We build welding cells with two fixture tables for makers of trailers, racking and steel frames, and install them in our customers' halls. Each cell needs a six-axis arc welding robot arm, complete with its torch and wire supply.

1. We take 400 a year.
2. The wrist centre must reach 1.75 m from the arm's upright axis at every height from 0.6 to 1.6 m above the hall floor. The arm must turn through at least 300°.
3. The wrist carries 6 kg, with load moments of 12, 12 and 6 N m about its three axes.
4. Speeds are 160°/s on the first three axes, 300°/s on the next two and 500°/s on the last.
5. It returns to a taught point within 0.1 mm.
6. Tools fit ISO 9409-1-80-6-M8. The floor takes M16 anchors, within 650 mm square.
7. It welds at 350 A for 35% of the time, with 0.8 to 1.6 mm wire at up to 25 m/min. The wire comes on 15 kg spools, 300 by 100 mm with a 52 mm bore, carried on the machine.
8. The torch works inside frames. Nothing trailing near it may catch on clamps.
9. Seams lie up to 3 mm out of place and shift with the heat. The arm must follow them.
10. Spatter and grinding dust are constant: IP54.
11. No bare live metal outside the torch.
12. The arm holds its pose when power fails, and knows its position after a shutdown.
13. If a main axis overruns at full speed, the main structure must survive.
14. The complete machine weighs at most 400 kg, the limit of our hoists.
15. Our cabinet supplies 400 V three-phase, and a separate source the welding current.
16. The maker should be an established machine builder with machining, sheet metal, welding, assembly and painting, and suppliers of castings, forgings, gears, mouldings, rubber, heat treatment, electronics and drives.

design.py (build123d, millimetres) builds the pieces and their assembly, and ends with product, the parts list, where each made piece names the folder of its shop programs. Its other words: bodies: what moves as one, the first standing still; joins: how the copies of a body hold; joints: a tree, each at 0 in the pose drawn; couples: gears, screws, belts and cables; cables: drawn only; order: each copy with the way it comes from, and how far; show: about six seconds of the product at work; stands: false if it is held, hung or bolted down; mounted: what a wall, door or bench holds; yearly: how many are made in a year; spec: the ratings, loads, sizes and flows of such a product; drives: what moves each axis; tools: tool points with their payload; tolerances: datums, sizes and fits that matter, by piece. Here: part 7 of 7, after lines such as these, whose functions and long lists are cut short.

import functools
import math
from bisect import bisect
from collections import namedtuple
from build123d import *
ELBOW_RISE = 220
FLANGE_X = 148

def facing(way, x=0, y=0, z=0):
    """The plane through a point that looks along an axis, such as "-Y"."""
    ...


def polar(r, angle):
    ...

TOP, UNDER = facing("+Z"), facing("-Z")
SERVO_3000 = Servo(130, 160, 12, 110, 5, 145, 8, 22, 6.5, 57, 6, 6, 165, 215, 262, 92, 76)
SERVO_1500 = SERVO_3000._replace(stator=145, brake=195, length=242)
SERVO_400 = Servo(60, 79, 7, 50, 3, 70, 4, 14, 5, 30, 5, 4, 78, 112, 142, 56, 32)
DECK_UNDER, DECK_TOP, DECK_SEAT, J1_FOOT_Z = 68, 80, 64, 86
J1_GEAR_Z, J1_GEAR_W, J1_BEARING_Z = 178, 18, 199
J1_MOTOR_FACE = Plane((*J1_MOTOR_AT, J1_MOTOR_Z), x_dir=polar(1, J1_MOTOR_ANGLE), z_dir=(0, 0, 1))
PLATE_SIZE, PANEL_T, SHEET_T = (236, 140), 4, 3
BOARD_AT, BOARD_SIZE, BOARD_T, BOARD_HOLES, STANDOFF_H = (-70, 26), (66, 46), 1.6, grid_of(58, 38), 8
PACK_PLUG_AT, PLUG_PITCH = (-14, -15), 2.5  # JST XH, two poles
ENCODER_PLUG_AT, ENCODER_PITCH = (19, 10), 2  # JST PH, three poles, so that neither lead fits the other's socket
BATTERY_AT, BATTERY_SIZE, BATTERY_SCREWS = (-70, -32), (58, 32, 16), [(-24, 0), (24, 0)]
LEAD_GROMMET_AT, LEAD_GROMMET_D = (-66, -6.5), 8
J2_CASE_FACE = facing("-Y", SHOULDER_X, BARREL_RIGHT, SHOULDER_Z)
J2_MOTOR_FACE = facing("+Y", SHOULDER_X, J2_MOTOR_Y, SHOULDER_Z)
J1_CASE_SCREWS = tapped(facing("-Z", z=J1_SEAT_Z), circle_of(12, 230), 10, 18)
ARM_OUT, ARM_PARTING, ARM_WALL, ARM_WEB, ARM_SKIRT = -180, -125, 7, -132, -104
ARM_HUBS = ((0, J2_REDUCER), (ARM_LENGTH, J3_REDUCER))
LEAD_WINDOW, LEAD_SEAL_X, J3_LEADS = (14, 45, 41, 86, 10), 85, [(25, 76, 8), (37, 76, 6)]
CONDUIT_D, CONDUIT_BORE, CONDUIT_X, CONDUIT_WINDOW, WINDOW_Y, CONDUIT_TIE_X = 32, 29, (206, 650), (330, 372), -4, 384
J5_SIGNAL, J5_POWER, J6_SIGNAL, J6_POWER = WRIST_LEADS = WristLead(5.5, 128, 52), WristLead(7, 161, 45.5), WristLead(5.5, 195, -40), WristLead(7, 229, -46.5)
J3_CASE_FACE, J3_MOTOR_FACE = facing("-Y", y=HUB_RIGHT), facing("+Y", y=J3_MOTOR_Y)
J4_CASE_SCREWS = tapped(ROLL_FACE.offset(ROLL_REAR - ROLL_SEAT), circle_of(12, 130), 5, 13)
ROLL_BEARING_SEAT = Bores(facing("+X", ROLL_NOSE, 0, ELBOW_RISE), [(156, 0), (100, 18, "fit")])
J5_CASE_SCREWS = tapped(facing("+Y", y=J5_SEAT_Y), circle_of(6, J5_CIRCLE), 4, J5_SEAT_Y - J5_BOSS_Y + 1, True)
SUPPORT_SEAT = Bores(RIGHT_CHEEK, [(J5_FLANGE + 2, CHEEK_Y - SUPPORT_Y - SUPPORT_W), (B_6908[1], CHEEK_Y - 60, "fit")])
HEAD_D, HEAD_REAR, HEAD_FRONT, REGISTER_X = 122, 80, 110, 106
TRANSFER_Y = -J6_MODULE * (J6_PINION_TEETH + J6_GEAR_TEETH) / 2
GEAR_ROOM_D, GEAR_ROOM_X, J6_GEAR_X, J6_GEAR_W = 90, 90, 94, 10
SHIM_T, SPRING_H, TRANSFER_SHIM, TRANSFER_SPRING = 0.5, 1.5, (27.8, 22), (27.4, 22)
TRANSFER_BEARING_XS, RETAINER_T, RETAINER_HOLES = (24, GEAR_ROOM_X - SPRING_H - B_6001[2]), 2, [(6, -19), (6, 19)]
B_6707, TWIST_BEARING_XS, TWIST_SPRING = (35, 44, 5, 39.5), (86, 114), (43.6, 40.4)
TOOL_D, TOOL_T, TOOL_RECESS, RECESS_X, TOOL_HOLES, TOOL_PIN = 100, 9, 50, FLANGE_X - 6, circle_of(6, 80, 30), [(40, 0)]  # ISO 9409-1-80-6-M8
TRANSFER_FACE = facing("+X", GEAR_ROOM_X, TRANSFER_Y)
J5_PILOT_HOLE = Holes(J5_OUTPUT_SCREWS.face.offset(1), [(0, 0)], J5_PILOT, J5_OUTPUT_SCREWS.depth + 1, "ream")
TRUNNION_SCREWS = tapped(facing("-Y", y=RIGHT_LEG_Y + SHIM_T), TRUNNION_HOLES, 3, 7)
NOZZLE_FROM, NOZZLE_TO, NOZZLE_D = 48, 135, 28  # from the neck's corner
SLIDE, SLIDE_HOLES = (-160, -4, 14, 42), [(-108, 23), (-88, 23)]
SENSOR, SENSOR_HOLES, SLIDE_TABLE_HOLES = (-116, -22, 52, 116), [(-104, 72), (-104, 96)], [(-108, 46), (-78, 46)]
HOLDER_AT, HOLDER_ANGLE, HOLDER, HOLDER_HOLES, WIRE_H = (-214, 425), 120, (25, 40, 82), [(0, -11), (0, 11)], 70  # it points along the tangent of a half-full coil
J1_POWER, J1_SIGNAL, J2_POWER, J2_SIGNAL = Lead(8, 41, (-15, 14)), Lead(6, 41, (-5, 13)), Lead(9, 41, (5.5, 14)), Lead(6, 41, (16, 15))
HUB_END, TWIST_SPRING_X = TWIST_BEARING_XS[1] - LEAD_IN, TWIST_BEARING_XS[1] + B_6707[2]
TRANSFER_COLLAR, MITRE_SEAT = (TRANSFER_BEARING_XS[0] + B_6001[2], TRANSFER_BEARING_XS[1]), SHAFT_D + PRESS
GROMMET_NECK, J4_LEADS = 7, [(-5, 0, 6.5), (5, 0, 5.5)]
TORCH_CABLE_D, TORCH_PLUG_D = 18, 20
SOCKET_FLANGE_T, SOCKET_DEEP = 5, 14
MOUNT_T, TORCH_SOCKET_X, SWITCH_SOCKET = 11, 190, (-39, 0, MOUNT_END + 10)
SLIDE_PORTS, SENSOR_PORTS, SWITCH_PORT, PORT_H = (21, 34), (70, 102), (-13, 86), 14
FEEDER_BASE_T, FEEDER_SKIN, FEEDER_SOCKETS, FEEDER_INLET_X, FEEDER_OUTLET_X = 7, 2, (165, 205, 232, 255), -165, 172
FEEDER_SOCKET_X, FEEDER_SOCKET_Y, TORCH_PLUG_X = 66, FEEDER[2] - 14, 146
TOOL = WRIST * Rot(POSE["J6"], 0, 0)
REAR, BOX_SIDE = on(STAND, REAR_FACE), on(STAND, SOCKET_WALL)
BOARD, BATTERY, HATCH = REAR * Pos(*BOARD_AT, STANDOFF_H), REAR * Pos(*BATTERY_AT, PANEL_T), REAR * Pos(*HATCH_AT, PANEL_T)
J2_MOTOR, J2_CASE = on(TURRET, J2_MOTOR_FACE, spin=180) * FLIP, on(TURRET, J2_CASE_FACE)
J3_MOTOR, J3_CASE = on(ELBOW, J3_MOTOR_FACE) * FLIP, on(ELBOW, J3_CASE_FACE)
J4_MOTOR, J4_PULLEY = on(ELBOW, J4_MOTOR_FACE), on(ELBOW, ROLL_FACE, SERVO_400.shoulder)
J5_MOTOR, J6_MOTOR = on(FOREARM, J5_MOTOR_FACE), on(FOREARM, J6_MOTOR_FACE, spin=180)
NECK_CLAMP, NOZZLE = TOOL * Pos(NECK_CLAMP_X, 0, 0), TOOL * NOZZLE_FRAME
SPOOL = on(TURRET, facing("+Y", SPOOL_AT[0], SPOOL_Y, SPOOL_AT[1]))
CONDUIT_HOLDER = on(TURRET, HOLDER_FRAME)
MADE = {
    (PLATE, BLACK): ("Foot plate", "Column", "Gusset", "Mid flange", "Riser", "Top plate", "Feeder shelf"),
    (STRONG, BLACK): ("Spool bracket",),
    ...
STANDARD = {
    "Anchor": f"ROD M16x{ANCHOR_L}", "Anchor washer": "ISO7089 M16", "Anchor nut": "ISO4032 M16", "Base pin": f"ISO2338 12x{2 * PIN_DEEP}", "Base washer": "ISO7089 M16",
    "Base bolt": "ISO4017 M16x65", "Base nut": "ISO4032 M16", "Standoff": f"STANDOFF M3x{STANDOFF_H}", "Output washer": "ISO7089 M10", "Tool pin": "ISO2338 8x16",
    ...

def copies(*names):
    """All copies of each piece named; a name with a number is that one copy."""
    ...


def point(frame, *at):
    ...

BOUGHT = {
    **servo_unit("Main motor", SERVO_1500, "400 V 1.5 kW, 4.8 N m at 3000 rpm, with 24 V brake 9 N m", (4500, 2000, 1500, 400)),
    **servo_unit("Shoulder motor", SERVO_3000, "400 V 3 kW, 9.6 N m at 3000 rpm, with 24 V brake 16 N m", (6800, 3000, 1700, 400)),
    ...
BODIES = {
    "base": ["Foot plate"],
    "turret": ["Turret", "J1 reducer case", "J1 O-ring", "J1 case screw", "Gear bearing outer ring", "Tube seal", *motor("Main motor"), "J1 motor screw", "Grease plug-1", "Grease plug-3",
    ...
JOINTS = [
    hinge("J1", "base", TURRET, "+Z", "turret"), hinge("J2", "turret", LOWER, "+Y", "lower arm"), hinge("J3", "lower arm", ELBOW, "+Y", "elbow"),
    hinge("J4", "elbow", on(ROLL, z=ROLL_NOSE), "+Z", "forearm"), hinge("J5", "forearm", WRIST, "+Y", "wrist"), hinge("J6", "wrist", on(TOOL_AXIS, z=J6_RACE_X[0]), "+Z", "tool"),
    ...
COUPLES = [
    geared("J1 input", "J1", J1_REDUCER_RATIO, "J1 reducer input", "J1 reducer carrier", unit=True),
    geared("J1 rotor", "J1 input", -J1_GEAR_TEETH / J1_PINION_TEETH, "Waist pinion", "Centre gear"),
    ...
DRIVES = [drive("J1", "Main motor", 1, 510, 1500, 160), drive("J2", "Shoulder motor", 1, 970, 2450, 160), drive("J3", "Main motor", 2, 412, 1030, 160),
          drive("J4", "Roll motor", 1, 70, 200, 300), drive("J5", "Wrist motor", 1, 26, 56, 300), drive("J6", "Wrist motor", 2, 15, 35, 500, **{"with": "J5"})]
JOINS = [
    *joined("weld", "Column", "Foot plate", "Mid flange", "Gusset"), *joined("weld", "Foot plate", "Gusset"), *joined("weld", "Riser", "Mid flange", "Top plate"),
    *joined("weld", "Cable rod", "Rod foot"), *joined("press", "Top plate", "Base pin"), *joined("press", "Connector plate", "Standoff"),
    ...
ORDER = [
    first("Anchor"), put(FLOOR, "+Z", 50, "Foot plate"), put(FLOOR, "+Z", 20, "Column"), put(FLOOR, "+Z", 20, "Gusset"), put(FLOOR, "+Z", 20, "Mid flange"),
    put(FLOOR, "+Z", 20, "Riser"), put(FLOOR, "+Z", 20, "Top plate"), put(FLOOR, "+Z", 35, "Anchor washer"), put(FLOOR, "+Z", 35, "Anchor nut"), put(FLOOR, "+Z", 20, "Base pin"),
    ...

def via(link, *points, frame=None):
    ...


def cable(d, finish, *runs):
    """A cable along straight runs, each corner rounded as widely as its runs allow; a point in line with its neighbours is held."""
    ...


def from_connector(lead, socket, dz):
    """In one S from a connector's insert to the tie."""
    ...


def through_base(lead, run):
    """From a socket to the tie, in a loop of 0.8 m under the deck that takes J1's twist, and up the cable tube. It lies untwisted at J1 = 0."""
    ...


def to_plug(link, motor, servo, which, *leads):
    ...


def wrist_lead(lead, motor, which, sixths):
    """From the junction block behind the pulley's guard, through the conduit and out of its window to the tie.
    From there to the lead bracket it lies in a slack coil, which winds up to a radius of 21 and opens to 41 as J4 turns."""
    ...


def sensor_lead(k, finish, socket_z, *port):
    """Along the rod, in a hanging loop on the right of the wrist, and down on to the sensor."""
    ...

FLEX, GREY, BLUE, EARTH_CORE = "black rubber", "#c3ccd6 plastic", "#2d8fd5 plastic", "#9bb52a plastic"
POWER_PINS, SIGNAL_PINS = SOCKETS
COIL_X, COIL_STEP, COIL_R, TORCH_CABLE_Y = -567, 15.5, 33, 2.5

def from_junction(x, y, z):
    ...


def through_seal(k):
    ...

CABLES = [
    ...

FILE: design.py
    cable(J2_SIGNAL.d, FLEX, through_base(*from_connector(J2_SIGNAL, SIGNAL_PINS, -4)), via("turret", (*J2_SIGNAL.tube, 304), (34, 140, 322)), to_plug("turret", J2_MOTOR, SERVO_3000, 1, 62)),
    cable(J3_LEADS[0][2], FLEX, from_junction(322, -89, 134), via("elbow", (290, -20, 122), (200, 25, 76)), through_seal(0), to_plug("elbow", J3_MOTOR, SERVO_1500, -1, 114)),
    cable(J3_LEADS[1][2], FLEX, from_junction(301, -88, 134), via("elbow", (272, -10, 124), (190, 37, 76)), through_seal(1), to_plug("elbow", J3_MOTOR, SERVO_1500, 1, 152)),
    cable(J4_LEADS[0][2], FLEX, from_junction(283, -88, 138), via("elbow", (256, -45, 122), (238, 10, 96), (238, 48, 96), (238, 66, 96), (238, 102, 96), (276, 106, 150)), to_plug("elbow", J4_MOTOR, SERVO_400, -1, 26)),
    cable(J4_LEADS[1][2], FLEX, from_junction(292, -88, 136), via("elbow", (266, -40, 120), (248, 10, 96), (248, 48, 96), (248, 66, 96), (248, 108, 96), (290, 124, 160)), to_plug("elbow", J4_MOTOR, SERVO_400, 1, 40)),
    wrist_lead(J5_SIGNAL, J5_MOTOR, 1, 9), wrist_lead(J5_POWER, J5_MOTOR, -1, 9), wrist_lead(J6_SIGNAL, J6_MOTOR, 1, 10), wrist_lead(J6_POWER, J6_MOTOR, -1, 10),
    # the torch cable lies in a bow between the cheeks, which gives and takes its length as J5 bends; the torch's rotary coupling takes the turns of J4 and J6
    cable(TORCH_CABLE_D, FLEX, via("elbow", *[(x, y, ELBOW_RISE) for x, y in ((TORCH_PLUG_X, 0), (178, 0), (185, 0), (199, TORCH_CABLE_Y), (CONDUIT_X[0], TORCH_CABLE_Y), (450, TORCH_CABLE_Y), (550, 0))]),
          via("forearm", (-340, 0, 0), (-215, 0, 0)),
          via("wrist", (-52, 0, 0), (12, 0, 0)), via("tool", (HEAD_REAR, 0, 0), (TORCH_SOCKET_X, 0, 0))),
    cable(4, FLEX, via("tool", *[(SWITCH_SOCKET[2] + x, *SWITCH_SOCKET[:2]) for x in (0, 70)]), via("tool", *[(SENSOR[0] - u, *SWITCH_PORT) for u in (60, PORT_H)], frame=NOZZLE)),
    sensor_lead(0, GREY, 0, SENSOR[0], SENSOR_PORTS[0]), sensor_lead(1, BLUE, 7, SENSOR[0], SENSOR_PORTS[1]), sensor_lead(2, BLUE, -2, SLIDE[0], SLIDE_PORTS[1]),
    # the wire conduit is 2.1 m long, so that it keeps a radius of 150 with the arm stretched forward
    cable(11, FLEX, via("turret", (HOLDER[0] / 2 + 30, 0, WIRE_H), (150, 0, WIRE_H), frame=CONDUIT_HOLDER), via("turret", (-700, 290, 620), (-1200, 200, 740), (-1200, 70, 1140)),
          via("elbow", (-520, 0, ELBOW_RISE), (FEEDER_INLET_X, 0, ELBOW_RISE))),
    cable(1.2, "copper", via("turret", (*polar(140.6, 161), WIRE_H), frame=SPOOL), via("turret", (-16, 0, WIRE_H), (0, 0, WIRE_H), (HOLDER[0] / 2 + 30, 0, WIRE_H), frame=CONDUIT_HOLDER)),
    *[cable(1.6, finish, via("base", (x, -52, PANEL_T + BATTERY_SIZE[2] - STANDOFF_H), (x, -52, 23), (x, PACK_PLUG_AT[1], 23), (x, PACK_PLUG_AT[1], 7), frame=BOARD))
      for x, finish in ((PACK_PLUG_AT[0], "red plastic"), (PACK_PLUG_AT[0] + PLUG_PITCH, "black plastic"))],
    cable(3, FLEX, via("base", *[(ENCODER_PLUG_AT[0] + ENCODER_PITCH, ENCODER_PLUG_AT[1], z) for z in (7, 25)], frame=BOARD),
          via("base", (*LEAD_GROMMET_AT, STANDOFF_H + 25), (*LEAD_GROMMET_AT, PANEL_T + 3), (*LEAD_GROMMET_AT, -4), (*LEAD_GROMMET_AT, -30), (0, -44, -30), (SIGNAL_PINS[0], -26, -30), (SIGNAL_PINS[0], -26, PANEL_T - SOCKET_DEEP), frame=REAR)),
]

ARM_KG, PEDESTAL_KG, WELDING_GEAR_KG = 195, 115, 30


def seat(face, deep, size="H7", position=0.04):
    """A bore that locates, by a point on its axis."""
    return {"at": point(face.location, 0, 0, -deep), "size": size, "position": position}


def placed(face, r, within=0.1):
    """A shoulder that places a bearing, by a point this far from its middle."""
    return {"at": point(face.location, 0, r, 0), "place": within}


# The two bearing seats of J4, and those of J5, are finished in one holding.
TOLERANCES = {
    "Base": [seat(TOP.offset(J1_FOOT_Z), -2, "JS8", 0.08)],
    "Turret": [seat(J1_CASE_SCREWS.face, 10, "JS8", 0.08), *[seat(face, 3, position=0.06) for face in (facing("-Z", z=J1_BEARING_Z), J1_MOTOR_FACE, J2_CASE_FACE, J2_MOTOR_FACE)]],
    "Lower arm": [seat(facing("+Y", 0, ARM_SKIRT, z), 3, "JS8", 0.3) for z, _ in ARM_HUBS],  # the arm's length is calibrated
    "Elbow housing": [*[seat(face, 3, position=0.07) for face in (J3_CASE_FACE, J3_MOTOR_FACE, J4_CASE_SCREWS.face)], seat(ROLL_BEARING_SEAT.face, 5, position=0.05)],
    "Forearm": [seat(J5_CASE_SCREWS.face, 5), seat(SUPPORT_SEAT.face, 14)],
    "Wrist body": [seat(facing("+X", HEAD_FRONT), 2), seat(TRANSFER_FACE, 4), seat(TRUNNION_SCREWS.face, 2), seat(J5_PILOT_HOLE.face, 8), seat(facing("+X", TWIST_BEARING_XS[0]), -2),
                   placed(facing("+X", TRANSFER_BEARING_XS[0] - SHIM_T, TRANSFER_Y), 13), placed(facing("+X", GEAR_ROOM_X), 35)],
    "Transfer shaft": [placed(TOP.offset(x), 7) for x in TRANSFER_COLLAR],
    "Tool flange": [seat(TOP.offset(FLANGE_X), 2), seat(TOP.offset(TWIST_SPRING_X), 2), seat(facing("+Z", *TOOL_PIN[0], FLANGE_X), 4, position=0.06)]}
product = {
    "name": "Six-axis arc welding robot",
    "yearly": 400,
    "pieces": {**{name: {"folder": name.lower().replace(" ", "_"), "material": material, "finish": finish} for (material, finish), names in MADE.items() for name in names},
               **{name: {"bought": code} for name, code in STANDARD.items()}, **BOUGHT},
    "bodies": {body: copies(*names) for body, names in BODIES.items()},
    "joins": JOINS,
    "joints": JOINTS,
    "couples": COUPLES,
    "drives": DRIVES,
    "tools": [{"on": "Tool flange-1", "at": point(TOOL, FLANGE_X, 0, 0), "payload_kg": 6}],
    "tolerances": {name: {"general": "ISO 2768-mK", "features": bores} for name, bores in TOLERANCES.items()},
    "cables": CABLES,
    "order": ORDER,
    "show": [{"move": {"J1": 60, "J2": 55, "J3": -5, "J4": 25, "J5": -35, "J6": 60}, "seconds": 1.6},
             {"move": {"J1": 65, "J2": 68, "J3": -8, "J4": 35, "J5": -45, "J6": 90}, "seconds": 0.6},
             {"move": {"J1": 110, "J2": 68, "J3": -8, "J4": -35, "J5": -45, "J6": -90, "spool": 150}, "seconds": 2.2, "steady": True},
             {"move": {"J1": 170, "J2": 30, "J3": -15, "J4": -60, "J5": -20, "J6": -120}, "seconds": 1},
             {"move": {"J1": 0, "J2": 0, "J3": 0, "J4": 0, "J5": 0, "J6": 0}, "seconds": 1.6}],
    "stands": False,
    "mounted": copies("Anchor", "Foot plate"),
    "spec": {"grams": 1000 * (ARM_KG + PEDESTAL_KG + WELDING_GEAR_KG), "ip": 54,
             "flows": [{"of": "argon", "bar": 0.1, "in": point(TOOL, TORCH_SOCKET_X + 2, 0, 0), "out": point(NOZZLE, NOZZLE_TO - 3, 5.5, 0), "bore": 1.5}],
             "mates": [["Tool flange-1", "PCD 80"]],
             "loads": [{"joint": "J4", "newton_metres": 12}, {"joint": "J5", "newton_metres": 12}, {"joint": "J6", "newton_metres": 6}]},
}
